We supply boilers to house builders and to landlords who refit small houses and flats. We want a wall-mounted condensing gas combination boiler that heats radiators and makes hot tap water.

1. Volume is 100,000 a year. It sells in the middle of the market, so cost matters a great deal, but not ahead of service life.
2. It fits within 800 mm high, 450 mm wide and 320 mm deep from the wall, knobs included and flue elbow excluded. Dry mass is at most 36 kg, for two fitters, who must not have to line up screws while they hold it.
3. It burns natural gas at 20 mbar. Heat output adjusts from 6 kW or less to at least 20 kW with water at 80/60 °C.
4. It raises at least 8.5 l/min of tap water by 35 K. Mains pressure reaches 10 bar.
5. The heating circuit is sealed, filled at 1 bar and limited to 3 bar. The boiler takes up the expansion of 80 litres of water from 10 to 80 °C.
6. All combustion air comes from outdoors. The 60/100 mm concentric flue leaves the top on the case's centreline, 155 mm from the wall. Our flue kit is plastic: gas at most 100 °C.
7. Pipes meet our fitting jig below. The first is 154.5 mm left of the flue axis, then steps of 65, 57, 38, 39 and 65 mm: heating flow G3/4, hot water G1/2, gas G1/2, condensate 21.5 mm pipe, cold water G1/2, heating return G3/4. They lie 72 mm from the wall, the condensate 152 mm.
8. Drainage rules ask for a 75 mm water seal. A frozen drain must not let flue gas out.
9. The user sets both temperatures, preheat and mode by hand, and sees the boiler's state. A cover that opens with under 15 N hides a place for an optional timer, 115 x 60 x 12 mm.
10. Supply is 230 V; protection is IP20.
11. Yearly cleaning and flue gas sampling need no side access; cupboards stand 5 mm away.

## Design

**What 8.5 litres a minute asks of the burner**

Tap water sets the size: 8.5 l/min raised by 35 K is 8.5/60 × 4.19 × 35 = 20.8 kW. I design for about 24 kW of gas, which leaves room for losses and fouling. Radiators need less, so the burner must turn down to a quarter.

A hot water store would allow a smaller burner, but the whole permitted envelope is only 115 litres. A 50 litre store would fill over two fifths of it and hang 50 kg of water on the wall. So tap water is heated as it flows, in a bought 12-plate brazed exchanger. A diverter cartridge sends boiler water either there or to the radiators.

**Burning downward**

With the burner below, condensate would drip onto it. I put it on top: the flame points down, the gas cools between pins, and the condensate falls with it into a sump. The gas then rises through a separate duct to the flue.

The fan sits before the burner. In the flue it would run in wet, acid gas; here it handles fresh air and gas.

At 35.8 MJ/m³, 24.3 kW is 0.68 l/s of gas, and with 28% excess air it needs 8.3 l/s of air. A venturi with a 16.5 mm throat round the injector's 8 mm nose gives about 51 m/s, or 1.5 kPa of suction. The 4.17 mm injector bore needs about 1.4 kPa at a discharge coefficient of 0.8. A bought 1:1 gas valve makes gas follow air, so fan speed alone sets the output. At quarter flow the suction is only about 100 Pa, which the valve must still follow.

**A short exchanger with enough surface**

The gas passage is 184 x 48 mm. Its walls give about 0.12 m², and square pins at 551 places add about 0.4 m². Plain walls of that section would have to be 1.1 m tall for the same surface, against a limit of 800 mm for the whole boiler. With pins the exchanger is 295 mm high.

It is aluminium A356, with 4.5 mm walls and a 7 mm water jacket in nine passes. The passes narrow from 33 mm high at the bottom to 18 near the top, to keep the water moving fast where the wall is hottest. The top 14 rows of pins are shortened, so that less heat enters the wall there and the water does not boil.

The closed jacket needs a core in any process. A permanent die suits the volume, but thin pins in it would freeze after the walls that feed them. I choose sand casting round two cores, with 3.8 mm of sand between pins, then milling, drilling and tapping. The mounting legs are thicker than the wall that feeds them, so each gets an iron chill in the mould.

**The flue axis decides where the vessel goes**

Eighty litres expand by about 2.9%, or 2.3 litres. A nominal 8 litre vessel charged to 0.75 bar takes 8 × 1.75 × (1/2 − 1/3.5) = 3.0 litres between 1 and 2.5 bar, which stays under the 3 bar relief valve.

A flat vessel behind everything would be 22 mm thick even if it filled the full 450 x 800 mm. But only 9 mm is free behind the exchanger's flange. Its front is 112 mm from the wall, and the flue duct's socket begins at 114 mm, because the flue axis is fixed at 155 mm. There is no room to move forward. The vessel therefore stands edge-on at the right, 94 mm wide, beside the exchanger.

**Wet plastic flue way**

Sump and cover are PP-GF30, moulded and hot-plate welded. Steel sleeves carry the screw load past the plastic. The duct is one tapered PP moulding, 373 mm long above its screwed flange. Over 60 K it grows about 373 × 0.00015 × 60 = 3.4 mm, so its upper O-ring slides on the flue top's spigot. Unscrewed, the duct lifts 8 mm and swings aside, which opens the sump for cleaning.

The trap's dip tube ends 10 mm above its base and the siphon stops at 86 mm, which leaves a 76 mm seal. Its vent tube ends 254 mm above the ribs in the flue way. If the drain freezes, water chokes the flue and puts out the flame before the vent spills, provided the fan gives no more than 25 mbar.

**Hanging 40 kg without lining up screws**

Bolting the case straight to the wall fails the fitters' need. Instead a galvanised plate goes up first, and a lip on the case's back hooks over its leaning edge. Two tabs centre it.

Full of water I take the boiler as 40 kg, or 392 N. At the hook the lever is at most 2.6 mm, and the lip is 260 mm wide without its windows: 392 × 2.6 / (260 × 1.21²/6) = 16 MPa. The boiler also tips forward, with about 392 × 140/700 = 78 N at the top, so the wall plate bears more at its upper screws: (392 × 8 + 78 × 40)/(320 × 1.52²/6) = 51 MPa. Both steels yield only above about 140 MPa.

The case is folded and pressed DC01, 0.9 and 1.2 mm, spot welded and then powder coated. Roof, floor and sides end in one flat rim, and one foam ring in the front panel seals against it. Separate seals on each side would leave joints at the corners.

**Water connections that meet the jig**

Two forged brass manifolds put the heating and tap threads at the jig's positions and carry the plate exchanger, diverter, pump and sensors. Forging suits the volume and gives sound metal for threads. The thinnest tap water socket has a 4.1 mm wall round a 21 mm thread: at 10 bar, 1 × 21/(2 × 4.1) = 2.6 MPa. Gas and relief fittings have two-bolt flanges, so that a spanner does not turn them.

Water and gas pipes are copper. Pump, valves, vessel, fan, electrodes, sensors, lip seals and O-rings are bought.

**Controls in front of the works**

Four ABS knobs turn potentiometers on a board in a flame-retardant ABS box, with a display and a burner lamp. The box would block service, so it hinges at its foot and swings down 90 degrees once two screws are out. A moulded door covers the timer bay.

**Order of assembly**

1. Weld and coat the case; fit nuts and studs.
2. Build the manifolds, plate exchanger and pump as a group and fix it to the floor.
3. Fit vessel, return pipe and trap.
4. Join burner, exchanger and sump, and screw them to the back from the front.
5. Fit flue duct and flue top, then gas pipe, bracket, valve, fan group and flow pipe.
6. Fit and wire the control box, leak test and fire, then close the front.

**Check against the brief**

1. Cost: not costed. The processes suit 100,000 a year. Service life: not shown; the buyer must name the years, and the aluminium's loss to acid condensate must be tested over them.
2. Size: met, 714 mm high from panel screw heads to sampling cap, 395 wide, 281 deep over the knobs. Mass: met on paper, with a budget of 32.7 kg and an estimate of 31.4, against 36. Hanging without screws: met.
3. Output: to be tested. I estimate 23.6 kW at 80/60 °C; turndown depends on the gas valve.
4. Hot water: to be tested. 23.6 kW would give 9.7 l/min, and a regulator limits flow to 10. Tap pressure: to be tested. The brass is lightly stressed and the plate exchanger is rated for 10 bar, but the flow turbine's rating is still open.
5. Expansion: met, 3.0 litres against 2.3. The 3 bar casting: to be tested, each one for leaks.
6. Flue size and position: met, 60/100 sockets centred 155 mm from the wall. Air only from outdoors: to be tested, with a leak test of the closed case. Gas temperature: to be tested, estimated at 76 °C, or 86 °C when fouled.
7. Pipe positions and threads: met, from 154.5 mm left in steps of 65, 57, 38, 39 and 65 mm.
8. Water seal: 76 mm as drawn, against 75. Moulding tolerance and the siphon's pull below its mouth are still to be measured; if they take over 1 mm, the bell must be shorter. Frozen drain: to be tested, since the fan's greatest pressure is not yet known.
9. Hot water setting: not met, as nothing measures the tap water's temperature. Other controls: not shown. Knobs, display and lamp are drawn, but the knobs' scales and the boards' program must be added. Timer space: met, with a 130 x 70 opening and 13.5 mm behind the door; but its lead has no route yet and needs a grommet in the control box, and the timer must seal the opening as the blank does. Door force: to be tested; a dry, sticky catch may exceed 15 N, and its peg must then be thinner.
10. Supply: met, all mains parts are for 230 V. IP20: to be tested with a finger probe.
11. Service: to be tried on the first build. Electrodes draw forward, the trap's plug comes out below and the sampling point is on top.

Still open: there is no condensate level sensor, so a blocked drain shows only as lost flame; I must ask the buyer if that is enough. No screw keeps the boiler from being lifted off its wall plate; one at its foot must be added. Until its clamp is fitted, only the lip seals hold the flue elbow; does the buyer's flue kit include one? The open door yields at its pivots from about 9 N on its edge; the pivot lugs must be thicker. The exchanger's outlet boss and legs are thick places, so the first castings should be cut open there.

The worst gap: there is no hot water outlet sensor, so at a small draw the tap could run close to the boiler water's 80 °C and scald. Before release, a sensor at that outlet must be added, to stop the heating of tap water before it can scald. The model still lacks this sensor.

design.py (build123d, millimetres) builds the pieces and their assembly, and ends with product, the parts list, where each made piece names the folder of its shop programs. Its other words: bodies: what moves as one, the first standing still; joins: how the copies of a body hold; joints: a tree, each at 0 in the pose drawn; holds_by: the pair that keeps a setting, or hand, or load; flexible: thin and springy; stops: copies that meet at the end of a range; cables: drawn only; order: each copy with the way it comes from, and how far; show: about six seconds of the product at work; stands: false if it is held, hung or bolted down; mounted: what a wall, door or bench holds; yearly: how many are made in a year; spec: the ratings, loads, sizes and flows of such a product. Part 1 of 4:

FILE: design.py
"""Wall-mounted condensing gas combination boiler, 24 kW. The wall is the plane y = 0."""
from functools import cache
from math import cos, radians, sin, sqrt, tan

from build123d import *


# Case
WIDTH, HEIGHT, CASE_DEPTH = 395, 700, 220
THIN, THICK, BRACKET_T, BEND_R = 0.91, 1.21, 1.52, 2  # sheet gauges; inside bend radius
FLANGE, CORNER_GAP = 15, 3.5
INNER_X, TOP_Z, FLOOR_Z, BACK_Y = WIDTH / 2 - THIN, HEIGHT - THIN, 18, -11
LIP_WIDTH, LIP_Z, LIP_WINDOWS, WINDOW_WIDTH = 332, 707, (-108, 108), 36
HOOK_LEAN, HOOK_LEG = 30, 10  # the lip is folded back to the wall, and hooks 10 deep over the wall plate
FRONT_LIP_WIDTH, LIP_Y, RIM_X, RIM_HEIGHT = 375, -242, (181, 188.5), 11  # top, floor and sides end in one flat rim inside the front panel
FLUE = (0, -155)  # 60/100 concentric flue
WELL_R, WELL_DEPTH, FLUE_HOLE = 80, 4, 113
WELL_Z = TOP_Z - WELL_DEPTH
WELL_TAIL = [(0, -149), (136, -149), (179, -198), (179, -222), (0, -222)]
POCKETS = [((148, -63), 40, 54), ((-149, -218), 58, 30)]
CATCHES = [(-105, -234), (105, -234)]  # slots in the front panel, which barbs of the top snap into
SAMPLE_POINT = (78, -188)
VESSEL_SCREWS = [(120, -161), (120, -198)]
PANEL_SCREWS = [(-110, -231), (110, -231)]
WALL_PLATE_WIDTH, WALL_PLATE_Z = 320, 620
WALL_HOLES = [(x, z) for x in (-130, 130) for z in (640, 665)]

# Front; these pieces are built with x to the right, y up and z toward the viewer
PANEL_T, PANEL_DEPTH, SEAM = 0.76, 56, 1.5
FACE_Y = -CASE_DEPTH - PANEL_DEPTH
CREASE_X, SHOULDER_MID, SHOULDER_END = 127.5, (162, 44.5), 21
BEVEL_START, BEVEL_DROP, PANEL_R = 20, 13, 6
WALL = 2  # of the mouldings
BAND_Z, BAND_HEIGHT, BAND_WIDTH = 246.5, 77, 382
KNOBS = [(-121, 42), (-65, -30), (65, 54), (121, 45)]  # x, and the setting clockwise from upright
KNOB_D, KNOB_DISH_D, KNOB_LENGTH, KNOB_SWING = 43, 37, 12, 150
DISPLAY, LAMP, LAMP_RISE, LENS_BOX = (47, 12), (18, 8), 13.5, (62, 42)
FASCIA_SCREWS = [(x, BAND_Z + z) for x in (-93, 93) for z in (-32.5, 32.5)]
DOOR_WIDTH, DOOR_BOTTOM, DOOR_TOP, DOOR_GAP, DOOR_T = 251, 20.5, 207.5, 0.5, 2.5
NOTCH_WIDTH, NOTCH_DEPTH = 87, 15
PIVOT_Z, PIVOT_BACK, DOOR_SWING = 24.5, 4.5, 96
DOOR_PEG, FINGER_POCKET = (0, 174), (64, 20, 6, (0, DOOR_TOP - 10))
FRAME_BACK, FRAME_HALF = 12, DOOR_WIDTH / 2 + 6
TIMER_BAY, TIMER_Z = (130, 70), 120

# Control box: hinged by its front; with its two ear screws out it swings down 90 degrees onto the rim, and its lid lifts off the top
BOX_SIZE, BOX_Z, BOX_FRONT_Y, BOX_FRONT_DEPTH, LID_DEPTH = (304, 246), 163, -260, 11, 35
BOX_SEAM_Y = BOX_FRONT_Y + BOX_FRONT_DEPTH
BOX_BACK_Y = BOX_SEAM_Y + LID_DEPTH
BOX_SCREWS = [(x, z) for x in (-138, 138) for z in (72, 206)]
BOX_PIVOT, BOX_LUG, BOX_FEET = (-232, 30), (136.5, 140), [(x, -207) for x in (-131, 131)]
BOX_EARS, STAY_SCREW_Y = [(x, 262) for x in (-165, 165)], -230.5
BOX_GROMMETS = [(-45, 58), (50, 58), (-110, 58)]  # next to the hinge
BOARD_T, INTERFACE_Y, MAIN_Y = 1.6, -245, BOX_SEAM_Y
INTERFACE_SIZE, INTERFACE_HOLES = (280, 50), [(x, y) for x in (-105, -45, 45, 105) for y in (-19, 19) if (abs(x) > 50) == (y > 0)]
MAIN_SIZE, MAIN_Z = (260, 110), 155
MAIN_HOLES = [(x, y) for x in (-125, -33, 125) for y in (-49, 49)]
STRIP, STRIP_PITCH, STRIP_SCREW = (-95, 76), 12, 18
POT_PINS, POT_LUGS = [(x, -7.5) for x in (-2.5, 0, 2.5)], [(-4.8, 0), (4.8, 0)]
LCD_Y, LAMP_PINS = -11, (-1.27, 1.27)
LCD_PINS = [(2.54 * (k - 1.5), LCD_Y) for k in range(4)]
MAINS_PITCH, SIGNAL_PITCH, PLUG_ROW, RIBBON_PLUG, RIBBON_WAYS = 7.62, 2.5, -44, (90, 0), 9
SUPPLY_POLES = {name: 103 + MAINS_PITCH * (k - 1.5) for k, name in enumerate(("demand", "feed", "live", "neutral"))}  # feed and demand: to and from the room thermostat
LOAD_PLUGS = {name: (4 + 18 * k, PLUG_ROW) for k, name in enumerate(("gas", "spark", "pump", "diverter", "fan"))}
SIGNAL_PLUGS = {name: (x, PLUG_ROW) for name, x in (("flame", -42), ("speed", -52), ("flow", -62), ("return", -71), ("flue", -80), ("turbine", -90), ("pressure", -102), ("limit", -114))}
SIGNAL_PLUGS["ribbon"] = (-RIBBON_PLUG[0], -PLUG_ROW)

# Threads: major diameter, pitch, tap drill
M3, M4, M5, M6, M10 = (3, 0.5, 2.5), (4, 0.7, 3.3), (5, 0.8, 4.2), (6, 1, 5), (10, 1, 9)
G14, G38, G12, G34, G1 = (13.16, 1.337, 11.8), (16.66, 1.337, 15), (20.96, 1.814, 19), (26.44, 1.814, 24.5), (33.25, 2.309, 30.75)
PILOT, CLEAR, SHEET_PILOT = 2.3, 3.4, 3.3  # for tapping screws 2.9 in plastics and 4.2 in sheet
UP, DOWN, FORE, AFT, LEFT, RIGHT = (0, 0, 1), (0, 0, -1), (0, -1, 0), (0, 1, 0), (-1, 0, 0), (1, 0, 0)

# Heat exchanger, burner and flue way
HEAT_X, HEAT_Y, HEAT_Z, HEAT_HEIGHT = -56, -66, 255, 295
CHAMBER, CHAMBER_R, CAST_WALL, WATERWAY, WATER_Z = (184, 48), 4, 4.5, 7, (24.5, 276)  # the water reaches to 20 under the burner
BAFFLE_Z = (60, 95, 127, 157, 183, 206, 228.5, 251)  # the passes narrow toward the flame, where the water runs at 1.1 m/s
HEAT_FLANGE, HEAT_FLANGE_T = (230, 92), 9
PIN_SIDE, PIN_DRAFT, ROW_PITCH, PIN_COUNT, ROW_COUNT, PIN_TOP = 5.5, 1, 6.6, 15, 38, 252  # square pins on their corners, with 3.8 of sand between them
SHORT_PINS = range(3, 17)  # the top rows grow, so that the wall under them doesn't boil
FLANGE_SCREWS = [(-106, -22), (-106, 22), (-11, 38), (106, 22), (106, -22), (-11, -38)]
HEAT_MOUNTS, LEG_WIDTH = [(-116, 30), (-116, 220), (116, 206), (116, 126)], 16
BRACKET_MOUNTS, THERMISTOR = [(-62, 50), (-16, 95)], (8, 265)
ELECTRODES, ELECTRODE_SCREW = [(x, HEAT_HEIGHT - 11) for x in (4, -26)], 10  # they draw out between venturi and flue duct
CUT_OUT, CUT_OUT_SCREW = (-22, 240), 12
CORE_PLUGS = [(s, BAFFLE_Z[k]) for s, turns in ((-1, (0, 2, 4)), (1, (1, 3, 7))) for k in turns]  # end and height of the core prints
INLET_X, OUTLET = 136, (-103, 265.5)
BOSS_FACE = 54  # from the exchanger's middle plane
GASKET_T, GASKET_GAP, STOP_D = 2, 1.6, 9  # a boss at each screw stops the squeeze at 20%
HOOD_Z, HOOD_FLANGE_T, HOOD_WALL, HOOD_HEIGHT, HOOD_LOW = HEAT_Z + HEAT_HEIGHT + GASKET_GAP, 4, 3, 48, 24
PLAQUE, FAN_PORT_D, FAN_SCREW = (194, 58, 12), 34, 27
SUMP_DEPTH, SUMP_WALL, SUMP_FLANGE_T, SUMP_SEAL, GROOVE, SLEEVE_D = 45, 2.5, 3, (3.5, 3), (5.2, 2.4), 8  # steel sleeves take the screws' load off the plastic
SUMP_Z = HEAT_Z - GROOVE[1] - SUMP_FLANGE_T
FLUE_LOCAL = (FLUE[0] - HEAT_X, FLUE[1] - HEAT_Y)
SOCKET_HEIGHT, MANIFOLD_TOP, RING_GLAND, DUCT_SCREWS = 11, 636, 4.2, [(-43.5, 0), (43.5, 0)]  # unscrewed, the duct lifts 8 and swings out, which opens the sump for cleaning
FLUE_SENSOR = (CHAMBER[0] / 2 + 9, -75, -22)
FLUE_TOP_SCREWS = [(60.5 * cos(radians(a)), 60.5 * sin(radians(a))) for a in (20, 160, 270)]
SAMPLE_Z, SAMPLE_WAY = -41.5, (Vector(SAMPLE_POINT) - Vector(FLUE)).normalized()  # under the flue pipe's end

# Gas column
GAS_X, GAS_Y = -112, -165
SHELF_Z, VALVE_HEIGHT, VALVE_SCREWS = 291.5, 80, [(22, -16), (22, 16)]
SPARK, SPARK_SCREW = (-92, 398), 26
VENTURI_Z, VENTURI_LENGTH, THROAT_D, POST_X, POST_LENGTH = 512, 80, 16.5, 26, 14
INJECTOR_Z, INJECTOR_BORE, INJECTOR_BODY, INJECTOR_NOSE = VENTURI_Z - POST_LENGTH - BRACKET_T, 4.17, 20, 28

# Water side; the service valves and the filling loop come in the fitter's pack
CH_FLOW_X = -WIDTH / 2 + 43
DHW_OUT_X = CH_FLOW_X + 65
GAS_IN_X = DHW_OUT_X + 57
DRAIN_X = GAS_IN_X + 38
DHW_IN_X = DRAIN_X + 39
CH_RETURN_X = DHW_IN_X + 65
PORT_Y, PORT_STEP = -72, DHW_OUT_X - CH_FLOW_X
BARREL_D, BARREL_HEIGHT, PAD_FRONT, PAD_REAR, BOSS_FRONT = 38, 94, 22, 20, 28
TAP_PORT_Z, MAIN_PORT_Z, GALLERY_Z, GALLERY_END = 34, 48, 76, 22  # above the floor
PLATE_SCREW_Z, DIVERTER_STROKE = (TAP_PORT_Z + GALLERY_Z) / 2, 8
BIG_PIPE, GAS_PIPE, SMALL_PIPE = (22.225, 0.9, 34), (15.875, 0.8, 24), (9.525, 0.8, 15)  # d, wall, bend radius; 22, 15 and 10 as inch stock
PUMP = (CH_RETURN_X, PORT_Y - BOSS_FRONT, FLOOR_Z + MAIN_PORT_Z)
PUMP_OUTLET, PUMP_FEET = (HEAT_X + INLET_X, -114, 126), [(CH_RETURN_X + x, -116) for x in (-16, 16)]
PUMP_LOCK = (17, 4.5 - BOSS_FRONT, MAIN_PORT_Z)  # a set screw in the spigot's groove takes the water's thrust
BYPASS_AT, BYPASS_ANGLE, DRAIN_COCK_Z = (49, 0, 100), 34, 21  # from the diverter's chamber to the plate exchanger's gallery, and so back to the pump
RELIEF_Z, RELIEF_ANGLE, RELIEF_REACH = 140, 33, 60
RELIEF_DRAIN = (CH_RETURN_X + RELIEF_REACH * cos(radians(RELIEF_ANGLE)), PORT_Y + RELIEF_REACH * sin(radians(RELIEF_ANGLE)))
VESSEL, VESSEL_SIZE, VESSEL_PORT_X, VESSEL_LUG = (148, -112, 444), (94, 192, 466), 172, (-212.5, 650)
INLETS, INLET_SCREW = [Pos(GAS_IN_X, PORT_Y), Pos(*RELIEF_DRAIN) * Rot(0, 0, RELIEF_ANGLE + 90)], 21  # flanged, against the fitter's spanner
INLET_SCREWS = [tuple((at * Pos(x, 0)).position)[:2] for at in INLETS for x in (-INLET_SCREW, INLET_SCREW)]
TRAP, TRAP_SIZE, TRAP_HEIGHT, TRAP_FEET, HOSE_X, PLUG_X = (-12, -152), (84, 54), 122, 1, -22, -26
TRAP_SCREWS, DRAIN_D, SPIGOT = [(1.5, -14.5), (1.5, 14.5)], 21.5, 22
DIP_GAP, BELL_MOUTH, STANDPIPE = 10, 86, 116  # the siphon empties 85 ml at a time, and leaves a water seal of 76
VENT_X, VENT_SPIGOT, VENT_TOP = -43, 12, 490  # a blocked drain floods the sump and chokes the flue before the vent can spill
VENT_CLIP, CLIP_REACH, CLIP_LOOP, CLIP_LEGS = (-62, 380), 12, 10.4, 2.6  # a nylon P-clip holds the vent tube to the gas bracket
GLAND, STAT_ENTRY, EARTH_STUDS = (-128, -172), (-128, -138), [(-105, -165), (-85, -140)]  # the supply's earth has the first stud to itself

FRONT = Rot(90, 0, 0)  # turns a piece's z toward the viewer
REAR = Rot(-90, 0, 0)
FLIP = Rot(180, 0, 0)
ON_BASE = (Align.CENTER, Align.CENTER, Align.MIN)


# ---- Common features

def turned(*profile):
    """A solid of revolution about z, from (radius, z) corners."""
    with BuildPart() as solid:
        with BuildSketch(Plane.XZ):
            Polygon(*profile, align=None)
        revolve(axis=Axis.Z)
    return solid.part


def post(d, z0, z1, draft=0):
    """A round boss or core pin, d across at z0, that narrows toward z1."""
    return turned((0, z0), (d / 2, z0), (d / 2 - abs(z1 - z0) * tan(radians(draft)), z1), (0, z1))


def prism(outline, z0, z1, draft=0):
    """An outline at z0, raised or sunk to z1 with draft."""
    with BuildPart() as solid:
        with BuildSketch():
            add(outline)
        extrude(amount=abs(z1 - z0), taper=draft)
        if z1 < z0:
            mirror(about=Plane.XY, mode=Mode.REPLACE)
    return Pos(0, 0, z0) * solid.part


def rounded(width, height, radius, at=(0, 0)):
    with BuildSketch() as outline:
        with Locations(at):
            RectangleRounded(width, height, radius)
    return outline.sketch


def grown(outline, by):
    with BuildSketch() as larger:
        add(outline)
        if by:
            offset(amount=by)
    return larger.sketch


def band(outline, inner, outer, z0, z1, draft=0):
    """A closed strip between two offsets of an outline at z0, that narrows toward z1."""
    with BuildPart() as strip:
        add(prism(grown(outline, outer), z0, z1, draft))
        add(prism(grown(outline, inner + abs(z1 - z0) * tan(radians(draft))), z1, z0, draft), mode=Mode.SUBTRACT)
    return strip.part


def hexagon(across, z0, z1):
    with BuildSketch() as outline:
        RegularPolygon(across / 2, 6, major_radius=False, rotation=30)
    return prism(outline.sketch, z0, z1)


def folded(line, t, plane, start, end):
    """Sheet of thickness t folded along a middle line in plane, from start to end along the plane's normal."""
    with BuildPart() as sheet:
        with BuildSketch(plane.offset(start)):
            with BuildLine():
                FilletPolyline(*line, radius=BEND_R + t / 2)
            trace(line_width=t)
        extrude(amount=end - start, dir=plane.z_dir)
    return sheet.part


def pipe(points, size):
    """A pipe along points, built from its first end."""
    d, wall, radius = size
    with BuildPart() as tube:
        with BuildLine():
            way = FilletPolyline(*[Vector(p) - Vector(points[0]) for p in points], radius=radius)
        with BuildSketch(Plane((0, 0, 0), z_dir=Vector(points[1]) - Vector(points[0]))):
            Circle(d / 2)
            Circle(d / 2 - wall, mode=Mode.SUBTRACT)
        sweep(path=way)
    return tube.part


def jog(start, end, lead, angle):
    """The corners of an upright pipe that steps sideways at an angle, lead above its start."""
    rise = sqrt((end[0] - start[0]) ** 2 + (end[1] - start[1]) ** 2) / tan(radians(angle))
    return [start, (*start[:2], start[2] + lead), (*end[:2], start[2] + lead + rise), end]


def bore(at, along, d, depth):
    return {"at": at, "along": along, "d": d, "depth": depth}


def tapped(at, along, thread, length, depth=None):
    d, pitch, drill = thread
    return bore(at, along, drill, depth or length + 2 * pitch) | {"tap": d, "pitch": pitch, "tap_depth": length}


def drilled(hole):
    """What a drill of 118 degrees and its tap or reamer take away."""
    r, depth = hole["d"] / 2, hole["depth"]
    mouth = [(r, 0)]
    if "tap" in hole:
        mouth = [(hole["tap"] / 2, 0), (hole["tap"] / 2, hole["tap_depth"]), (r, hole["tap_depth"])]
    if "ream" in hole:
        mouth = [(hole["ream"] / 2, 0), (hole["ream"] / 2, depth)]
    return Plane(hole["at"], z_dir=hole["along"]) * turned((0, 0), *mouth, (r, depth), (0, depth + 0.6 * r))


def machined(blank, holes):
    with BuildPart() as piece:
        add(blank)
        add([drilled(h) for h in holes], mode=Mode.SUBTRACT)
    return piece.part


def facing(points, y, turn=FRONT):
    """Places at (x, z) points in an upright plane."""
    return [Pos(x, y, z) * turn for x, z in points]


def level(points, z, turn=Rot()):
    """Places at (x, y) points in a level plane."""
    return [Pos(x, y, z) * turn for x, y in points]


# ---- Case

SIDE_X = WIDTH / 2 - THIN / 2
SIDE_LINE = [(WIDTH / 2 - FLANGE, (THIN - HEIGHT) / 2), (SIDE_X, (THIN - HEIGHT) / 2), (SIDE_X, (HEIGHT - THIN) / 2), (WIDTH / 2 - FLANGE, (HEIGHT - THIN) / 2)]
RIM_WALL_X = RIM_X[1] - THIN / 2
SIDE_RIM_LINE = [(SIDE_X, 0), (SIDE_X, THIN / 2 - CASE_DEPTH), (RIM_WALL_X, THIN / 2 - CASE_DEPTH), (RIM_WALL_X, LIP_Y + THIN / 2), (RIM_X[0], LIP_Y + THIN / 2)]
SIDE_STEP_LINE = [*SIDE_RIM_LINE[:3], (RIM_WALL_X, LIP_Y + CORNER_GAP)]
SIDE_SPAN, SIDE_STEP_SPAN, SIDE_RIM_SPAN = (0, CASE_DEPTH - CORNER_GAP - 1), (CORNER_GAP - HEIGHT / 2, HEIGHT / 2 - CORNER_GAP), (RIM_HEIGHT - HEIGHT / 2, HEIGHT / 2 - RIM_HEIGHT)
STAY_Z = [s * (HEIGHT / 2 - BOX_EARS[0][1]) for s in (-1, 1)]
STAY_SCREWS = [(RIM_X[1], STAY_SCREW_Y, z) for z in STAY_Z]


def make_side():
    with BuildPart() as side:
        add(folded(SIDE_LINE, THIN, Plane.XZ, *SIDE_SPAN))
        add([folded(SIDE_STEP_LINE, THIN, Plane.XY, *SIDE_STEP_SPAN), folded(SIDE_RIM_LINE, THIN, Plane.XY, *SIDE_RIM_SPAN)])
        with Locations([Pos(at) * Rot(0, 90, 0) for at in STAY_SCREWS]):
            Hole(4.5 / 2, 3)
    return side.part


BACK_MID = BACK_Y + THICK / 2
BACK_LINE = [(s * (INNER_X - THICK / 2), y) for s, y in ((-1, BACK_Y - FLANGE), (-1, BACK_MID), (1, BACK_MID), (1, BACK_Y - FLANGE))]
HOOK = Vector(BACK_Y + THICK + BEND_R, LIP_Z - THICK - BEND_R)  # y and z of the fold's axis
HOOK_UP, HOOK_APEX = Vector(0, 1).rotate(Axis.Z, HOOK_LEAN), (BEND_R + THICK / 2) / tan(radians(HOOK_LEAN / 2))
LIP_LINE = [(BACK_MID, CORNER_GAP), (BACK_MID, HOOK.Y + HOOK_APEX), tuple(Vector(BACK_MID, HOOK.Y + HOOK_APEX) - HOOK_UP * (HOOK_APEX + HOOK_LEG))[:2]]
BACK_FLANGE_Z, WINDOW_Z = (FLOOR_Z, TOP_Z - 2.5), HEIGHT + 2
BACK_HOLES, BACK_CLINCH = [(HEAT_X + x, HEAT_Z + z) for x, z in HEAT_MOUNTS], 8.7


def lip_windows(tilt):
    """Where the wall plate's tabs come through."""
    return [Pos(x, BACK_MID, WINDOW_Z) * Rot(tilt, 0, 0) * prism(rounded(WINDOW_WIDTH, 20, 0.5), 0, 10) for x in LIP_WINDOWS]


def make_back():
    with BuildPart() as back:
        add(folded(BACK_LINE, THICK, Plane.XY, *BACK_FLANGE_Z))
        add(folded(LIP_LINE, THICK, Plane.YZ, -LIP_WIDTH / 2, LIP_WIDTH / 2))
        add(lip_windows(HOOK_LEAN / 2), mode=Mode.SUBTRACT)
        with Locations(facing(BACK_HOLES, BACK_Y)):
            Hole(BACK_CLINCH / 2, 3)
    return back.part


FLOOR_MID, FLOOR_LIP_Z = FLOOR_Z - THICK / 2, PANEL_T + THICK / 2
FLOOR_SIDE_LINE = [(s * (INNER_X - THICK / 2), z) for s, z in ((-1, CORNER_GAP), (-1, FLOOR_MID), (1, FLOOR_MID), (1, CORNER_GAP))]
FLOOR_LINE = [(BACK_Y - THICK / 2, CORNER_GAP), (BACK_Y - THICK / 2, FLOOR_MID), (THICK / 2 - CASE_DEPTH, FLOOR_MID), (THICK / 2 - CASE_DEPTH, FLOOR_LIP_Z), (LIP_Y + THICK / 2, FLOOR_LIP_Z), (LIP_Y + THICK / 2, RIM_HEIGHT)]
FLOOR_SIDE_Y = (-BACK_Y + 5, CASE_DEPTH - 5)
CLINCH_HOLE = 5.4
FLOOR_HOLES = {27: [(CH_FLOW_X, PORT_Y), (CH_RETURN_X, PORT_Y)], 21.5: [(x, PORT_Y) for x in (DHW_OUT_X, DHW_IN_X)], 28.5: [(GAS_IN_X, PORT_Y), RELIEF_DRAIN], 22.5: [(DRAIN_X, TRAP[1])], 32: [(PLUG_X, TRAP[1])],
               16.2: [GLAND], 12.2: [STAT_ENTRY], 5.6: PUMP_FEET + BOX_FEET, CLINCH_HOLE: INLET_SCREWS, 4: EARTH_STUDS, CLEAR: [(TRAP[0] + x, TRAP[1] + y) for x, y in TRAP_SCREWS]}

def make_floor():
    with BuildPart() as floor:
        add(folded(FLOOR_SIDE_LINE, THICK, Plane.XZ, *FLOOR_SIDE_Y))
        add(folded(FLOOR_LINE, THICK, Plane.YZ, -FRONT_LIP_WIDTH / 2, FRONT_LIP_WIDTH / 2))
        for d, points in FLOOR_HOLES.items():
            with Locations(level(points, FLOOR_Z)):
                Hole(d / 2, 3)
        with Locations(level(PANEL_SCREWS, FLOOR_LIP_Z)):
            Hole(CLINCH_HOLE / 2, 3)
    return floor.part


TOP_LAP = 20  # the rear flange is turned down, and spot welded to the back 13 under the top, clear of the hook
TOP_LINE = [(BACK_Y - THIN / 2, -TOP_LAP), (BACK_Y - THIN / 2, -THIN / 2), (LIP_Y + THIN / 2, -THIN / 2), (LIP_Y + THIN / 2, THIN - RIM_HEIGHT)]
TOP_HALF, TOP_BODY_Y = INNER_X - 3, (BACK_Y - 4, -CASE_DEPTH)
TOP_HOLES = {FLUE_HOLE: [FLUE], 10.5: [SAMPLE_POINT], 4.5: VESSEL_SCREWS, CLEAR: [(FLUE[0] + x, FLUE[1] + y) for x, y in FLUE_TOP_SCREWS]}
BEAD_LENGTH, BEAD_R, BEAD_HEIGHT, CATCH_SLOT = 11, 4, 0.95, (20, 5)
BARBS = [(x, y + CATCH_SLOT[1] / 2 - 0.3) for x, y in CATCHES]  # beads whose rear half is cut away
BARB_CUTS = [(BEAD_LENGTH + 8, 4, 0.5, (x, y + 2)) for x, y in BARBS]


@cache
def top_pressing(half=WIDTH / 2 + 20):
    """The top as it leaves the die, with its well, pockets and catch beads; its face is z = 0."""
    with BuildSketch() as well:
        with Locations(FLUE):
            Circle(WELL_R)
        Polygon(*WELL_TAIL, align=None)
        fillet(well.vertices().filter_by(lambda v: v.X > 20), 12)
    hollows = [well.sketch] + [rounded(w, h, 11, at) for at, w, h in POCKETS]
    with BuildPart() as top:
        add(folded(TOP_LINE, THIN, Plane.YZ, -half, half))
        for outline in hollows:
            add(prism(grown(outline, THIN * (sqrt(2) - 1)), -THIN, -WELL_DEPTH - THIN, 45))
            add(prism(outline, 0, -WELL_DEPTH, 45), mode=Mode.SUBTRACT)
        for z, radius in ((0, 3), (-THIN, 3 - THIN), (-WELL_DEPTH, 3 - THIN), (-WELL_DEPTH - THIN, 3)):
            faces = top.faces().filter_by(Plane.XY).filter_by_position(Axis.Z, z - 0.01, z + 0.01)
            fillet([e for f in faces for w in f.inner_wires() or [f.outer_wire()] for e in w.edges()], radius)
        for radius, z, mode in ((BEAD_R, 0, Mode.ADD), (BEAD_R - THIN, -THIN, Mode.SUBTRACT)):
            with BuildPart(mode=Mode.PRIVATE) as bead:
                with Locations((0, 0, BEAD_HEIGHT - BEAD_R)):
                    Box(BEAD_LENGTH + 2 * radius, 2 * radius, 2 * radius)
                fillet(bead.edges(), radius - 0.01)
                split(bisect_by=Plane.XY.offset(z - 0.1))
            with Locations(BARBS):
                add(bead.part, mode=mode)
    return top.part


@cache
def top_outline():
    with BuildSketch() as outline:
        for half, y0, y1 in ((TOP_HALF, *TOP_BODY_Y), (LIP_WIDTH / 2, 0, TOP_BODY_Y[0]), (FRONT_LIP_WIDTH / 2, TOP_BODY_Y[1], LIP_Y - 5)):
            with Locations((0, (y0 + y1) / 2)):
                Rectangle(2 * half, y0 - y1)
    return outline.sketch


def make_top():
    with BuildPart() as top:
        add(top_pressing())
        add(prism(top_outline(), -2 * TOP_LAP, 20), mode=Mode.INTERSECT)
        for d, points in TOP_HOLES.items():
            with Locations(points):
                Hole(d / 2, 10)
        add([prism(rounded(*cut), -2, 2) for cut in BARB_CUTS], mode=Mode.SUBTRACT)
    return top.part


WALL_PLATE_KNEE, TAB_WIDTH = HOOK.Y + (HOOK.X + BRACKET_T / 2) / tan(radians(HOOK_LEAN)), WINDOW_WIDTH - 2  # its top leans out into the hook, and two tabs locate the boiler
WALL_PLATE_LINE, WALL_TAB_LINE = ([(-BRACKET_T / 2, WALL_PLATE_Z), (-BRACKET_T / 2, WALL_PLATE_KNEE), tuple(HOOK + HOOK_UP * past)[:2]] for past in (sqrt(BEND_R ** 2 - BRACKET_T ** 2 / 4), 4.5))


def make_wall_plate():
    with BuildPart() as plate:
        add(folded(WALL_PLATE_LINE, BRACKET_T, Plane.YZ, -WALL_PLATE_WIDTH / 2, WALL_PLATE_WIDTH / 2))
        add([folded(WALL_TAB_LINE, BRACKET_T, Plane.YZ, x - TAB_WIDTH / 2, x + TAB_WIDTH / 2) for x in LIP_WINDOWS])
        with Locations(facing(WALL_HOLES, 0)):
            Hole(7 / 2, 3)
    return plate.part


VESSEL_BRACKET_X, VESSEL_BRACKET_Z = (108, 162), WELL_Z - THIN - BRACKET_T / 2
VESSEL_BRACKET_LINE = [(-153, VESSEL_BRACKET_Z), (VESSEL_LUG[0] - BRACKET_T / 2, VESSEL_BRACKET_Z), (VESSEL_LUG[0] - BRACKET_T / 2, VESSEL_LUG[1] - 12)]


def make_vessel_bracket():
    with BuildPart() as bracket:
        add(folded(VESSEL_BRACKET_LINE, BRACKET_T, Plane.YZ, *VESSEL_BRACKET_X))
        with Locations(level(VESSEL_SCREWS, VESSEL_BRACKET_Z)):
            Hole(SHEET_PILOT / 2, 3)
        with Locations(facing([(VESSEL[0], VESSEL_LUG[1])], VESSEL_LUG[0])):
            Hole(5.5 / 2, 3)
    return bracket.part


GAS_BRACKET_X, GAS_BRACKET_Y = (-131, -56), HEAT_Y - BOSS_FACE - BRACKET_T / 2
GAS_BRACKET_LINE = [(GAS_BRACKET_Y, 412), (GAS_BRACKET_Y, SHELF_Z - BRACKET_T / 2), (GAS_Y - 28, SHELF_Z - BRACKET_T / 2)]
SPARK_SCREWS = [(SPARK[0] + x, SPARK[1]) for x in (-SPARK_SCREW, SPARK_SCREW)]
GAS_BRACKET_HOLES = {5.5: [(HEAT_X + x, HEAT_Z + z) for x, z in BRACKET_MOUNTS], SHEET_PILOT: [*SPARK_SCREWS, VENT_CLIP]}
SHELF_HOLES = {28: [(GAS_X, GAS_Y)], 5.5: [(GAS_X + x, GAS_Y + y) for x, y in VALVE_SCREWS]}


def make_gas_bracket():
    with BuildPart() as bracket:
        add(folded(GAS_BRACKET_LINE, BRACKET_T, Plane.YZ, *GAS_BRACKET_X))
        for d, points in GAS_BRACKET_HOLES.items():
            with Locations(facing(points, GAS_BRACKET_Y)):
                Hole(d / 2, 3)
        for d, points in SHELF_HOLES.items():
            with Locations(level(points, SHELF_Z)):
                Hole(d / 2, 3)
    return bracket.part


HINGE_X, HINGE_FOOT = BOX_LUG[1] + 0.2 + BRACKET_T / 2, (198, 216)
HINGE_ARM = (BOX_PIVOT[0] - 7, BOX_PIVOT[1] - 7, BOX_PIVOT[1] + 7)  # its front, bottom and top
BOX_BRACKET_LINE = [(s * HINGE_X, z) for s, z in ((-1, HINGE_ARM[2]), (-1, FLOOR_Z + BRACKET_T / 2), (1, FLOOR_Z + BRACKET_T / 2), (1, HINGE_ARM[2]))]


def make_box_bracket():  # the control box hinges between its arms
    front, low, high = HINGE_ARM
    with BuildPart() as bracket:
        add(folded(BOX_BRACKET_LINE, BRACKET_T, Plane.XZ, *HINGE_FOOT))
        with Locations([(s * HINGE_X, front, low) for s in (-1, 1)]):
            Box(BRACKET_T, -front - HINGE_FOOT[0], high - low, align=(Align.CENTER, Align.MIN, Align.MIN))
        with Locations(Pos(0, *BOX_PIVOT) * Rot(0, 90, 0)):
            Hole(5.2 / 2, WIDTH)
        with Locations(level(BOX_FEET, FLOOR_Z)):
            Hole(SHEET_PILOT / 2, 3)
    return bracket.part


STAY_X, STAY_Y, STAY_HALF = RIM_X[1] - THIN - BRACKET_T / 2, LIP_Y + THIN + BRACKET_T / 2, STAY_Z[1] + 10
STAY_LINE = [(STAY_X, STAY_SCREW_Y + 7), (STAY_X, STAY_Y), (BOX_EARS[1][0] - 8, STAY_Y)]


def make_box_stay():  # takes an ear of the control box, on either hand
    with BuildPart() as stay:
        add(folded(STAY_LINE, BRACKET_T, Plane.XY, -STAY_HALF, STAY_HALF))
        with Locations([Pos(at) * Rot(0, 90, 0) for at in STAY_SCREWS] + facing([(BOX_EARS[1][0], z) for z in STAY_Z], STAY_Y)):
            Hole(SHEET_PILOT / 2, 3)
    return stay.part


INJECTOR_PLATE, INJECTOR_PLATE_HOLES = (2 * POST_X + 16, 20, 6), {10.2: [(0, 0)], 4.5: [(-POST_X, 0), (POST_X, 0)]}


def make_injector_plate():
    with BuildPart() as plate:
        add(prism(rounded(*INJECTOR_PLATE), 0, BRACKET_T))
        for d, points in INJECTOR_PLATE_HOLES.items():
            with Locations(points):
                Hole(d / 2, 3)
    return plate.part


def make_barb_pad():  # shuts the cut behind a barb
    return prism(rounded(24, 12, 1), 0, 3)


# ---- Front; z = 0 is the panel's face, y = 0 the bottom of the case

@cache
def panel_sweep(inset):
    """The front's plan, a flat middle between curved shoulders, run from bottom to top."""
    half, back = WIDTH / 2, -PANEL_DEPTH - 20
    with BuildPart() as body:
        with BuildSketch(Plane.XZ.offset(20)) as plan:
            with BuildLine():
                ThreePointArc((CREASE_X, 0), (SHOULDER_MID[0], SHOULDER_MID[1] - PANEL_DEPTH), (half, SHOULDER_END - PANEL_DEPTH))
                Line((half, SHOULDER_END - PANEL_DEPTH), (half, back))
                mirror(about=Plane.YZ)
                Line((-CREASE_X, 0), (CREASE_X, 0))
                Line((-half, back), (half, back))
            make_face()
            fillet(plan.vertices().filter_by(lambda v: v.Y > back + 1), PANEL_R)
            if inset:
                offset(amount=-inset)
        extrude(amount=HEIGHT + 40, dir=(0, 1, 0))
    return body.part


@cache
def panel_body(inset):
    """The front as a solid, bevelled at top and bottom."""
    back, start = -PANEL_DEPTH - 15, BEVEL_START - PANEL_DEPTH
    drop = BEVEL_DROP * (1 - 10 / start)
    with BuildPart() as body:
        with BuildSketch(Plane.YZ) as side:
            Polygon((0, back), (HEIGHT, back), (HEIGHT, start), (HEIGHT - drop, 10), (drop, 10), (0, start), align=None)
            fillet(side.vertices().filter_by(lambda v: abs(v.Y - start) < 0.1), PANEL_R)
            if inset:
                offset(amount=-inset)
        extrude(amount=WIDTH, both=True)
        add(panel_sweep(inset), mode=Mode.INTERSECT)
        ends = body.edges().filter_by(lambda e: e.bounding_box().size.Y < 50 and e.center().Z > back + 2)
        fillet(ends.filter_by(lambda e: abs(e.bounding_box().size.X - 2 * CREASE_X) < 5 and e.center().Z > -5), PANEL_R - 1 - inset)
    return body.part


KNOB_POINTS = [(x, BAND_Z) for x, _ in KNOBS]
LENS_Z = BAND_Z + 3
PANEL_HOLES = {KNOB_D + 4: KNOB_POINTS, 7.5: FASCIA_SCREWS}
PANEL_WINDOWS = [(LENS_BOX[0] + 4, LENS_BOX[1] + 4, 5, (0, LENS_Z)), (DOOR_WIDTH + 2 * DOOR_GAP, DOOR_TOP - DOOR_BOTTOM + 3 * DOOR_GAP, 1, (0, (DOOR_TOP + DOOR_BOTTOM - DOOR_GAP) / 2))]


def make_front_panel():
    with BuildPart() as panel:
        add(panel_body(0))
        add(panel_body(PANEL_T), mode=Mode.SUBTRACT)
        split(bisect_by=Plane.XY.offset(SEAM - PANEL_DEPTH))
        with BuildSketch():
            for d, points in PANEL_HOLES.items():
                with Locations(points):
                    Circle(d / 2)
            for window in PANEL_WINDOWS:
                add(rounded(*window))
        extrude(amount=-20, mode=Mode.SUBTRACT)
        with BuildSketch(Plane.XZ.offset(-HEIGHT)):
            with Locations([(x, FACE_Y - y) for x, y in CATCHES]):
                SlotOverall(*CATCH_SLOT)
        with BuildSketch(Plane.XZ):
            with Locations([(x, FACE_Y - y) for x, y in PANEL_SCREWS]):
                Circle(4.5 / 2)
        extrude(amount=2, both=True, mode=Mode.SUBTRACT)
    return panel.part


SEAL_PATH, SEAL_FOOT, SEAL_RIDGE, SEAL_SQUEEZE = (367, 685.4, 5, (0, HEIGHT / 2)), 3.4, 2.6, 2.4  # soft foam, 15 kPa: it takes about 70 N to shut
SEAL_Z = FACE_Y - LIP_Y + 1.2


def make_case_seal():  # one ring, whose ridge meets the case's rim
    path = rounded(*SEAL_PATH)
    with BuildPart() as seal:
        add(band(path, -SEAL_FOOT, SEAL_FOOT, SEAL_Z, SEAL_Z + 13))
        add(panel_body(PANEL_T), mode=Mode.INTERSECT)
        add(band(path, -SEAL_RIDGE, SEAL_RIDGE, SEAL_Z, FACE_Y - LIP_Y - SEAL_SQUEEZE, 26))
    return seal.part


def windows(play):
    """The display's window and the lamp's."""
    with BuildSketch() as outline:
        with Locations((0, BAND_Z)):
            RectangleRounded(DISPLAY[0] + 2 * play, DISPLAY[1] + 2 * play, 0.8)
        with Locations((0, BAND_Z + LAMP_RISE)):
            Ellipse(LAMP[0] / 2 + play, LAMP[1] / 2 + play)
    return outline.sketch


def make_fascia():
    with BuildPart() as fascia:
        add(panel_sweep(-WALL))
        add(panel_sweep(0), mode=Mode.SUBTRACT)
        add(prism(rounded(BAND_WIDTH, BAND_HEIGHT, 1, (0, BAND_Z)), -40, 5), mode=Mode.INTERSECT)
        with Locations(FASCIA_SCREWS):
            add(post(6, 0, WALL - FRAME_BACK, 1))
            add(post(PILOT, WALL - FRAME_BACK, -0.1, 0.5), mode=Mode.SUBTRACT)
        with BuildSketch(Plane.XY.offset(5)):
            with Locations(KNOB_POINTS):
                Circle(KNOB_D / 2 + 0.5)
            add(windows(0))
        extrude(amount=-20, mode=Mode.SUBTRACT)
    return fascia.part


LUG_WIDTH, PIVOT_HOLE, PIN_SEAT = 2.6, 3.4, 3  # for grooved pins of 3
LEDGE_Z = PIVOT_Z - (PIVOT_BACK - DOOR_T) * sin(radians(DOOR_SWING)) - (PIVOT_Z - DOOR_BOTTOM) * cos(radians(DOOR_SWING))  # where the open door's tail lies


def make_door():
    sag = NOTCH_WIDTH ** 2 / (8 * NOTCH_DEPTH) + NOTCH_DEPTH / 2
    with BuildPart() as door:
        with BuildSketch():
            add(rounded(DOOR_WIDTH, DOOR_TOP - DOOR_BOTTOM, 0.8, (0, (DOOR_TOP + DOOR_BOTTOM) / 2)))
            with Locations((0, DOOR_TOP - NOTCH_DEPTH + sag)):
                Circle(sag, mode=Mode.SUBTRACT)
        extrude(amount=-DOOR_T)
        for s in (-1, 1):  # pivot lugs
            add(prism(rounded(LUG_WIDTH, 7.4, 0.5, (s * (DOOR_WIDTH - LUG_WIDTH - 1) / 2, PIVOT_Z)), -DOOR_T, -PIVOT_BACK - 3.6, 1))
        fillet(door.edges().group_by(Axis.Z)[0].filter_by(Axis.X), 0.4)
        with Locations(Pos(0, PIVOT_Z, -PIVOT_BACK) * Rot(0, 90, 0)):
            Hole(PIVOT_HOLE / 2, DOOR_WIDTH)
        with Locations(DOOR_PEG):  # catch peg
            add(turned((2.7, -DOOR_T), (4.22, -DOOR_T), (4.12, -11.5), (3.6, -12.8), (2.85, -12.8)))
    return door.part


@cache
def frame_outline():
    low, high, wide = DOOR_BOTTOM - 6.5, BAND_Z + 42, BOX_SIZE[0] / 2 - 1
    with BuildSketch() as outline:
        Polygon((-FRAME_HALF, low), (FRAME_HALF, low), (FRAME_HALF, DOOR_TOP), (wide, DOOR_TOP), (wide, high), (-wide, high), (-wide, DOOR_TOP), (-FRAME_HALF, DOOR_TOP), align=None)
        fillet(outline.vertices(), 4)
    return outline.sketch


def make_door_frame():
    floor = WALL - FRAME_BACK
    with BuildPart() as frame:
        add(prism(frame_outline(), -FRAME_BACK, 0, 1))
        add(prism(grown(frame_outline(), -WALL), 0, floor, 1), mode=Mode.SUBTRACT)
        for s in (-1, 1):  # pivot ears and the door's stops
            add(prism(rounded(4.8, 8, 0.5, (s * (DOOR_WIDTH / 2 + 2.4), PIVOT_Z)), floor, 0, 1))
            add(prism(rounded(16, 1.4, 0.3, (s * 65, DOOR_TOP - 8)), floor, -DOOR_T, 1))
        add(prism(rounded(DOOR_WIDTH - 11, WALL, 0.3, (0, LEDGE_Z + WALL / 2)), floor, floor + 3, 1))  # the ledge that carries the open door
        add(prism(grown(rounded(*FINGER_POCKET), WALL), -FRAME_BACK, -FRAME_BACK - 3, 2))
        add(prism(rounded(*FINGER_POCKET), floor, floor - 3, 2), mode=Mode.SUBTRACT)
        with Locations(FASCIA_SCREWS):
            add(turned((3.3, floor), (4.8, floor), (4.65, 0), (3.45, 0)))
        add(panel_body(PANEL_T), mode=Mode.INTERSECT)
        with BuildSketch(Plane.XY.offset(floor)):
            for d, points in ((KNOB_D + 3, KNOB_POINTS), (CLEAR, FASCIA_SCREWS), (12.2, [DOOR_PEG])):
                with Locations(points):
                    Circle(d / 2)
            add(rounded(*PANEL_WINDOWS[0]))
            add(rounded(*TIMER_BAY, 4, (0, TIMER_Z)))
        extrude(amount=-WALL, mode=Mode.SUBTRACT)
        with Locations(Pos(0, PIVOT_Z, -PIVOT_BACK) * Rot(0, 90, 0)):
            Hole(PIN_SEAT / 2, WIDTH)
    return frame.part


def make_timer_insert():
    with BuildPart() as insert:
        add(prism(rounded(TIMER_BAY[0] + 6, TIMER_BAY[1] + 6, 7), 0, WALL))
        add(prism(rounded(TIMER_BAY[0] - 0.5, TIMER_BAY[1] - 0.5, 4), 0, -3))
        add(prism(rounded(TIMER_BAY[0] - 3, TIMER_BAY[1] - 3, 2.8), 0, -3), mode=Mode.SUBTRACT)
    return insert.part


DISH_DEPTH, BAR_WIDTH, BAR_RISE, HUB_END, SHAFT_END = 4.5, 5.4, 3, -15, -8


def make_knob():
    r, rim = KNOB_DISH_D / 2, KNOB_D / 2
    with BuildPart() as knob:
        with BuildSketch(Plane.XZ):  # skirt, rim and dished face
            with BuildLine():
                RadiusArc((0, -DISH_DEPTH), (r, 0), -(r * r + DISH_DEPTH ** 2) / (2 * DISH_DEPTH))
                Polyline((r, 0), (rim - 0.8, 0), (rim - 0.2, -0.6), (rim, -KNOB_LENGTH), (rim - 1.8, -KNOB_LENGTH), (rim - 2, -WALL - 1), (rim - 3, -WALL), (rim - 4, -WALL - 0.4), (7, -DISH_DEPTH - 1.7), (0, -DISH_DEPTH - 1.7), (0, -DISH_DEPTH))
            make_face()
        revolve(axis=Axis.Z)
        with BuildPart() as bar:  # the arched grip
            with BuildSketch(Plane.YZ):
                with BuildLine():
                    ThreePointArc((-r, 0), (0, BAR_RISE), (r, 0))
                    ThreePointArc((r, 0), (0, -DISH_DEPTH - 1), (-r, 0))
                make_face()
            extrude(amount=BAR_WIDTH, both=True)
            add(prism(rounded(BAR_WIDTH - 1, KNOB_D, 1), -DISH_DEPTH - 1.5, BAR_RISE + 1, 4), mode=Mode.INTERSECT)
        add(post(9, -DISH_DEPTH - 1, HUB_END, 1))  # hub for a 6 mm D shaft
        with BuildSketch(Plane.XY.offset(HUB_END)):
            Circle(3.015)
            with Locations((0, 4.515)):
                Rectangle(8, 6, mode=Mode.SUBTRACT)
        extrude(amount=SHAFT_END - HUB_END, taper=0.5, mode=Mode.SUBTRACT)
        with Locations((0, 1.9)):  # a rib that is crushed on the shaft's flat
            add(post(1.3, SHAFT_END, HUB_END + 1, 1))
    return knob.part


def make_lens():
    base = FACE_Y - BOX_FRONT_Y
    with BuildPart() as lens:
        add(prism(rounded(*LENS_BOX, 4, (0, LENS_Z)), base, -0.5, 2))
        add(prism(rounded(LENS_BOX[0] - 3.2, LENS_BOX[1] - 3.2, 2.4, (0, LENS_Z)), base, -2, 2), mode=Mode.SUBTRACT)
        add(prism(windows(-0.5), -0.5, WALL))
        with Locations((0, BAND_Z + LAMP_RISE)):  # light pipe
            add(post(4, -2, -22, 1))
    return lens.part


# ---- Control box; z = 0 is the seam between front and lid

INTERFACE_SCREWS = [(x, BAND_Z + y) for x, y in INTERFACE_HOLES]
MAIN_SCREWS = [(-x, MAIN_Z + y) for x, y in MAIN_HOLES]

STRIP_SCREWS = [(STRIP[0] + x, STRIP[1]) for x in (-STRIP_SCREW, STRIP_SCREW)]
WELL_FLOOR, EAR_T, LUG_EYE, LUG_ROOT, LUG_PLAY = 2, 3, 7, 58, 0.5
BOX_AXIS = Pos(0, BOX_PIVOT[1], BOX_SEAM_Y - BOX_PIVOT[0]) * Rot(0, 90, 0)


def box_outline(inset=0):
    return rounded(BOX_SIZE[0] - 2 * inset, BOX_SIZE[1] - 2 * inset, 10 - inset, (0, BOX_Z))


def hinge_lugs(low, z, draft, play=0):
    """Two blades, from low up to LUG_ROOT, that stand on the seam and end at z."""
    return [prism(rounded(BOX_LUG[1] - BOX_LUG[0] + 2 * play, LUG_ROOT - low, 0.5, (s * sum(BOX_LUG) / 2, (low + LUG_ROOT) / 2)), 0, z, draft) for s in (-1, 1)]


def lug_slots():
    """Open toward the seam, so that the lid lifts off the lugs."""
    return hinge_lugs(BOX_PIVOT[1], BOX_AXIS.position.Z - LUG_EYE - LUG_PLAY, 0.5, LUG_PLAY)


def make_box_front():
    roof = BOX_FRONT_DEPTH - WALL
    with BuildPart() as front:
        add(prism(box_outline(), 0, BOX_FRONT_DEPTH, 1.5))
        fillet(front.edges().group_by(Axis.Z)[-1], 3)
        add([prism(rounded(26, 28, 3, (x - 5 * x / abs(x), y)), 0, EAR_T, 1.5) for x, y in BOX_EARS])
        with Locations(BOX_EARS):  # wide holes let the knobs be centred in the fascia
            add(post(10, 0, BOX_SEAM_Y - LIP_Y - THIN, 1))
            Hole(5.6 / 2, 10)
        add(prism(box_outline(WALL), 0, roof, 1.5), mode=Mode.SUBTRACT)
        fillet(front.edges().filter_by_position(Axis.Z, roof - 0.01, roof + 0.01), 1)
        for points, end, pilot in ((BOX_SCREWS + MAIN_SCREWS, 0, PILOT), (STRIP_SCREWS, 0, 1.8), (INTERFACE_SCREWS, BOX_SEAM_Y - INTERFACE_Y, PILOT)):
            with Locations(points):
                add(post(pilot + 3.7, roof, end, 1))
                add(post(pilot, end, roof, 0.5), mode=Mode.SUBTRACT)
        add(hinge_lugs(BOX_Z - (BOX_SIZE[1] - WALL) / 2, roof, -0.5))  # their roots, inside the bottom wall
        add(hinge_lugs(BOX_PIVOT[1] - LUG_EYE, BOX_AXIS.position.Z - LUG_EYE, 0.5))
        with Locations(BOX_AXIS):
            Hole(5.2 / 2, WIDTH)
        with BuildSketch(Plane.XY.offset(roof)):
            with Locations(KNOB_POINTS):
                Circle(7.3 / 2)
            add(rounded(LENS_BOX[0] - 5, LENS_BOX[1] - 5, 2, (0, LENS_Z)))
        extrude(amount=WALL, mode=Mode.SUBTRACT)
    return front.part


def make_box_lid():
    floor = WALL - LID_DEPTH
    with BuildPart() as lid:
        add(prism(box_outline(), 0, -LID_DEPTH, 1.5))
        fillet(lid.edges().group_by(Axis.Z)[0], 3)
        add(prism(box_outline(WALL), 0, floor, 1.5), mode=Mode.SUBTRACT)
        fillet(lid.edges().filter_by_position(Axis.Z, floor - 0.01, floor + 0.01), 1)
        with Locations(BOX_SCREWS):  # screw wells
            add(post(12, floor, 0, 1))
            add(post(8.4, -LID_DEPTH, -WELL_FLOOR, 1), mode=Mode.SUBTRACT)
            Hole(CLEAR / 2, 5)
        add(lug_slots(), mode=Mode.SUBTRACT)
        with Locations(level(BOX_GROMMETS, floor)):
            Hole(20.2 / 2, 5)
    return lid.part


BOX_SEAL, BOX_SEAL_T = (297.5, 60, 7), 5.5  # a narrow frame of soft foam, 15 kPa, round knobs and lens


def make_box_seal():
    return band(rounded(*BOX_SEAL), -BOX_SEAL_T, 0, 0, BOX_SEAL_T)


def make_main_board():
    with BuildPart() as board:
        with BuildSketch():
            Rectangle(*MAIN_SIZE)
            with Locations(MAIN_HOLES):
                Circle(3.2 / 2, mode=Mode.SUBTRACT)
        extrude(amount=BOARD_T)
    return board.part


def make_interface_board():
    with BuildPart() as board:
        with BuildSketch():
            Rectangle(*INTERFACE_SIZE)
            with Locations(INTERFACE_HOLES):
                Circle(3.2 / 2, mode=Mode.SUBTRACT)
            with Locations([(x, 0) for x, _ in KNOBS]):
                for d, points in ((1, POT_PINS), (2.1, POT_LUGS)):
                    with Locations(points):
                        Circle(d / 2, mode=Mode.SUBTRACT)
            for d, points in ((1, LCD_PINS), (0.9, [(x, LAMP_RISE) for x in LAMP_PINS])):
                with Locations(points):
                    Circle(d / 2, mode=Mode.SUBTRACT)
        extrude(amount=BOARD_T)
    return board.part


# ---- Heat exchanger, burner and flue way

CAST_DRAFT, CAST_STOCK = 2, 1.5
JACKET_X = CHAMBER[0] / 2 + 2 * CAST_WALL + WATERWAY
HEAT_REAR = BACK_Y - HEAT_Y
HEAT_FLANGE_HOLES = {z: [tapped((x, y, z), way, M5, length) for x, y in FLANGE_SCREWS] for z, way, length in ((0, UP, HEAT_FLANGE_T + 2), (HEAT_HEIGHT, DOWN, 12))}
HEAT_HOLES = ([bore((x, HEAT_REAR, z), FORE, 6.6, HEAT_REAR + 1) for x, z in HEAT_MOUNTS] + [tapped((x, -BOSS_FACE, z), AFT, M5, 12) for x, z in BRACKET_MOUNTS]
              + [tapped((INLET_X, 0, 0), UP, G34, 15, 19), tapped((OUTLET[0], -BOSS_FACE, OUTLET[1]), AFT, G34, 13, 16), tapped((THERMISTOR[0], -BOSS_FACE, THERMISTOR[1]), AFT, M10, 12, 20)]
              + [tapped((s * (JACKET_X + 10), 0, z), (-s, 0, 0), G12, 11, 15) for s, z in CORE_PLUGS]
              + [bore((x, -BOSS_FACE, z), AFT, 8, 32) for x, z in ELECTRODES] + [tapped((x + d, -BOSS_FACE, z), AFT, M4, 8) for x, z in ELECTRODES for d in (-ELECTRODE_SCREW, ELECTRODE_SCREW)]
              + [tapped((CUT_OUT[0] + d, -BOSS_FACE, CUT_OUT[1]), AFT, M3, 7) for d in (-CUT_OUT_SCREW, CUT_OUT_SCREW)])


def cast_block(size, z0, z1, radius, grow=0):
    """A block that is drafted both ways from the parting plane y = 0, with round upright corners."""
    with BuildPart() as block:
        with BuildSketch(Plane.XZ):
            with Locations((0, (z0 + z1) / 2)):
                Rectangle(size[0] + 2 * grow, z1 - z0)
        extrude(amount=size[1] / 2 + grow, both=True, taper=CAST_DRAFT)
        fillet(block.edges().filter_by(Axis.Z).filter_by(lambda e: abs(e.center().Y) > 1), radius + grow)
    return block.part


@cache
def exchanger_outside():
    """The casting's outside, with stock on the faces that are milled."""
    with BuildPart() as body:
        add(cast_block(CHAMBER, 2, HEAT_HEIGHT - 2, CHAMBER_R, CAST_WALL))
        add(cast_block(CHAMBER, WATER_Z[0] - CAST_WALL, HEAT_HEIGHT - 2, CHAMBER_R, 2 * CAST_WALL + WATERWAY))
        add(cast_block(HEAT_FLANGE, -2 * CAST_STOCK, HEAT_FLANGE_T, 10))
        add(cast_block(HEAT_FLANGE, HEAT_HEIGHT - HEAT_FLANGE_T, HEAT_HEIGHT + 2 * CAST_STOCK, 10))
        with Locations(facing([(x - LEG_WIDTH / 2 * x / abs(x), z) for x, z in HEAT_MOUNTS], 0, REAR)):  # legs, screwed from the front
            add(prism(rounded(2 * LEG_WIDTH, LEG_WIDTH, 7), 0, HEAT_REAR + CAST_STOCK, CAST_DRAFT))
        for points, d in ((BRACKET_MOUNTS, 13), ([THERMISTOR], 22)):
            with Locations(facing(points, 0)):
                add(post(d, CHAMBER[1] / 2, BOSS_FACE + CAST_STOCK, CAST_DRAFT))
        for at, width, height, radius, root in (((sum(x for x, _ in ELECTRODES) / 2, ELECTRODES[0][1]), 64, 21, 6, CHAMBER[1] / 2), (CUT_OUT, 35, 21, 6, CHAMBER[1] / 2), ((OUTLET[0], OUTLET[1] + 4), 40, 48, 16, 0)):
            with Locations(facing([at], 0)):
                add(prism(rounded(width, height, radius), root, BOSS_FACE + CAST_STOCK, CAST_DRAFT))
        for s, z in CORE_PLUGS:
            with Locations(Pos(0, 0, z) * Rot(0, 90 * s, 0)):
                add(turned((0, JACKET_X - 4), (15, JACKET_X - 4), (15, JACKET_X + 9.4), (0, JACKET_X + 10)))
        with Locations((INLET_X, 0)):  # the return's elbow
            add(turned((0, -2 * CAST_STOCK), (18, 0.7 - 2 * CAST_STOCK), (18, 20), (15, 24), (15, 42), (0, 42)))
        with Locations((INLET_X, 0, 42)):
            Sphere(15, rotation=(0, 0, 180))
            Cylinder(14, INLET_X - JACKET_X + 4, align=ON_BASE, rotation=(0, -90, 0))
    return body.part


@cache
def gas_core(prints=0):
    """The combustion chamber and, under it, the ways between staggered pins; the longest meet in the middle, and half pins close the way along the end walls."""
    half, pins = CHAMBER[1] / 2, []
    with BuildSketch() as root:
        Rectangle(PIN_SIDE, PIN_SIDE, rotation=45)
    for row in range(ROW_COUNT):
        pin = prism(root.sketch, -half, SHORT_PINS[row] - half if row < len(SHORT_PINS) else 0, PIN_DRAFT)
        pair = (pin + FLIP * pin).solids()
        pins += [Pos(0, 0, PIN_TOP - row * ROW_PITCH) * at * FRONT * solid for at in GridLocations(2 * ROW_PITCH, 0, PIN_COUNT - row % 2, 1) for solid in pair]
    with BuildPart() as core:
        add(cast_block(CHAMBER, -4 - prints, HEAT_HEIGHT + 4 + prints, CHAMBER_R))
        add(pins, mode=Mode.SUBTRACT)
    return core.part
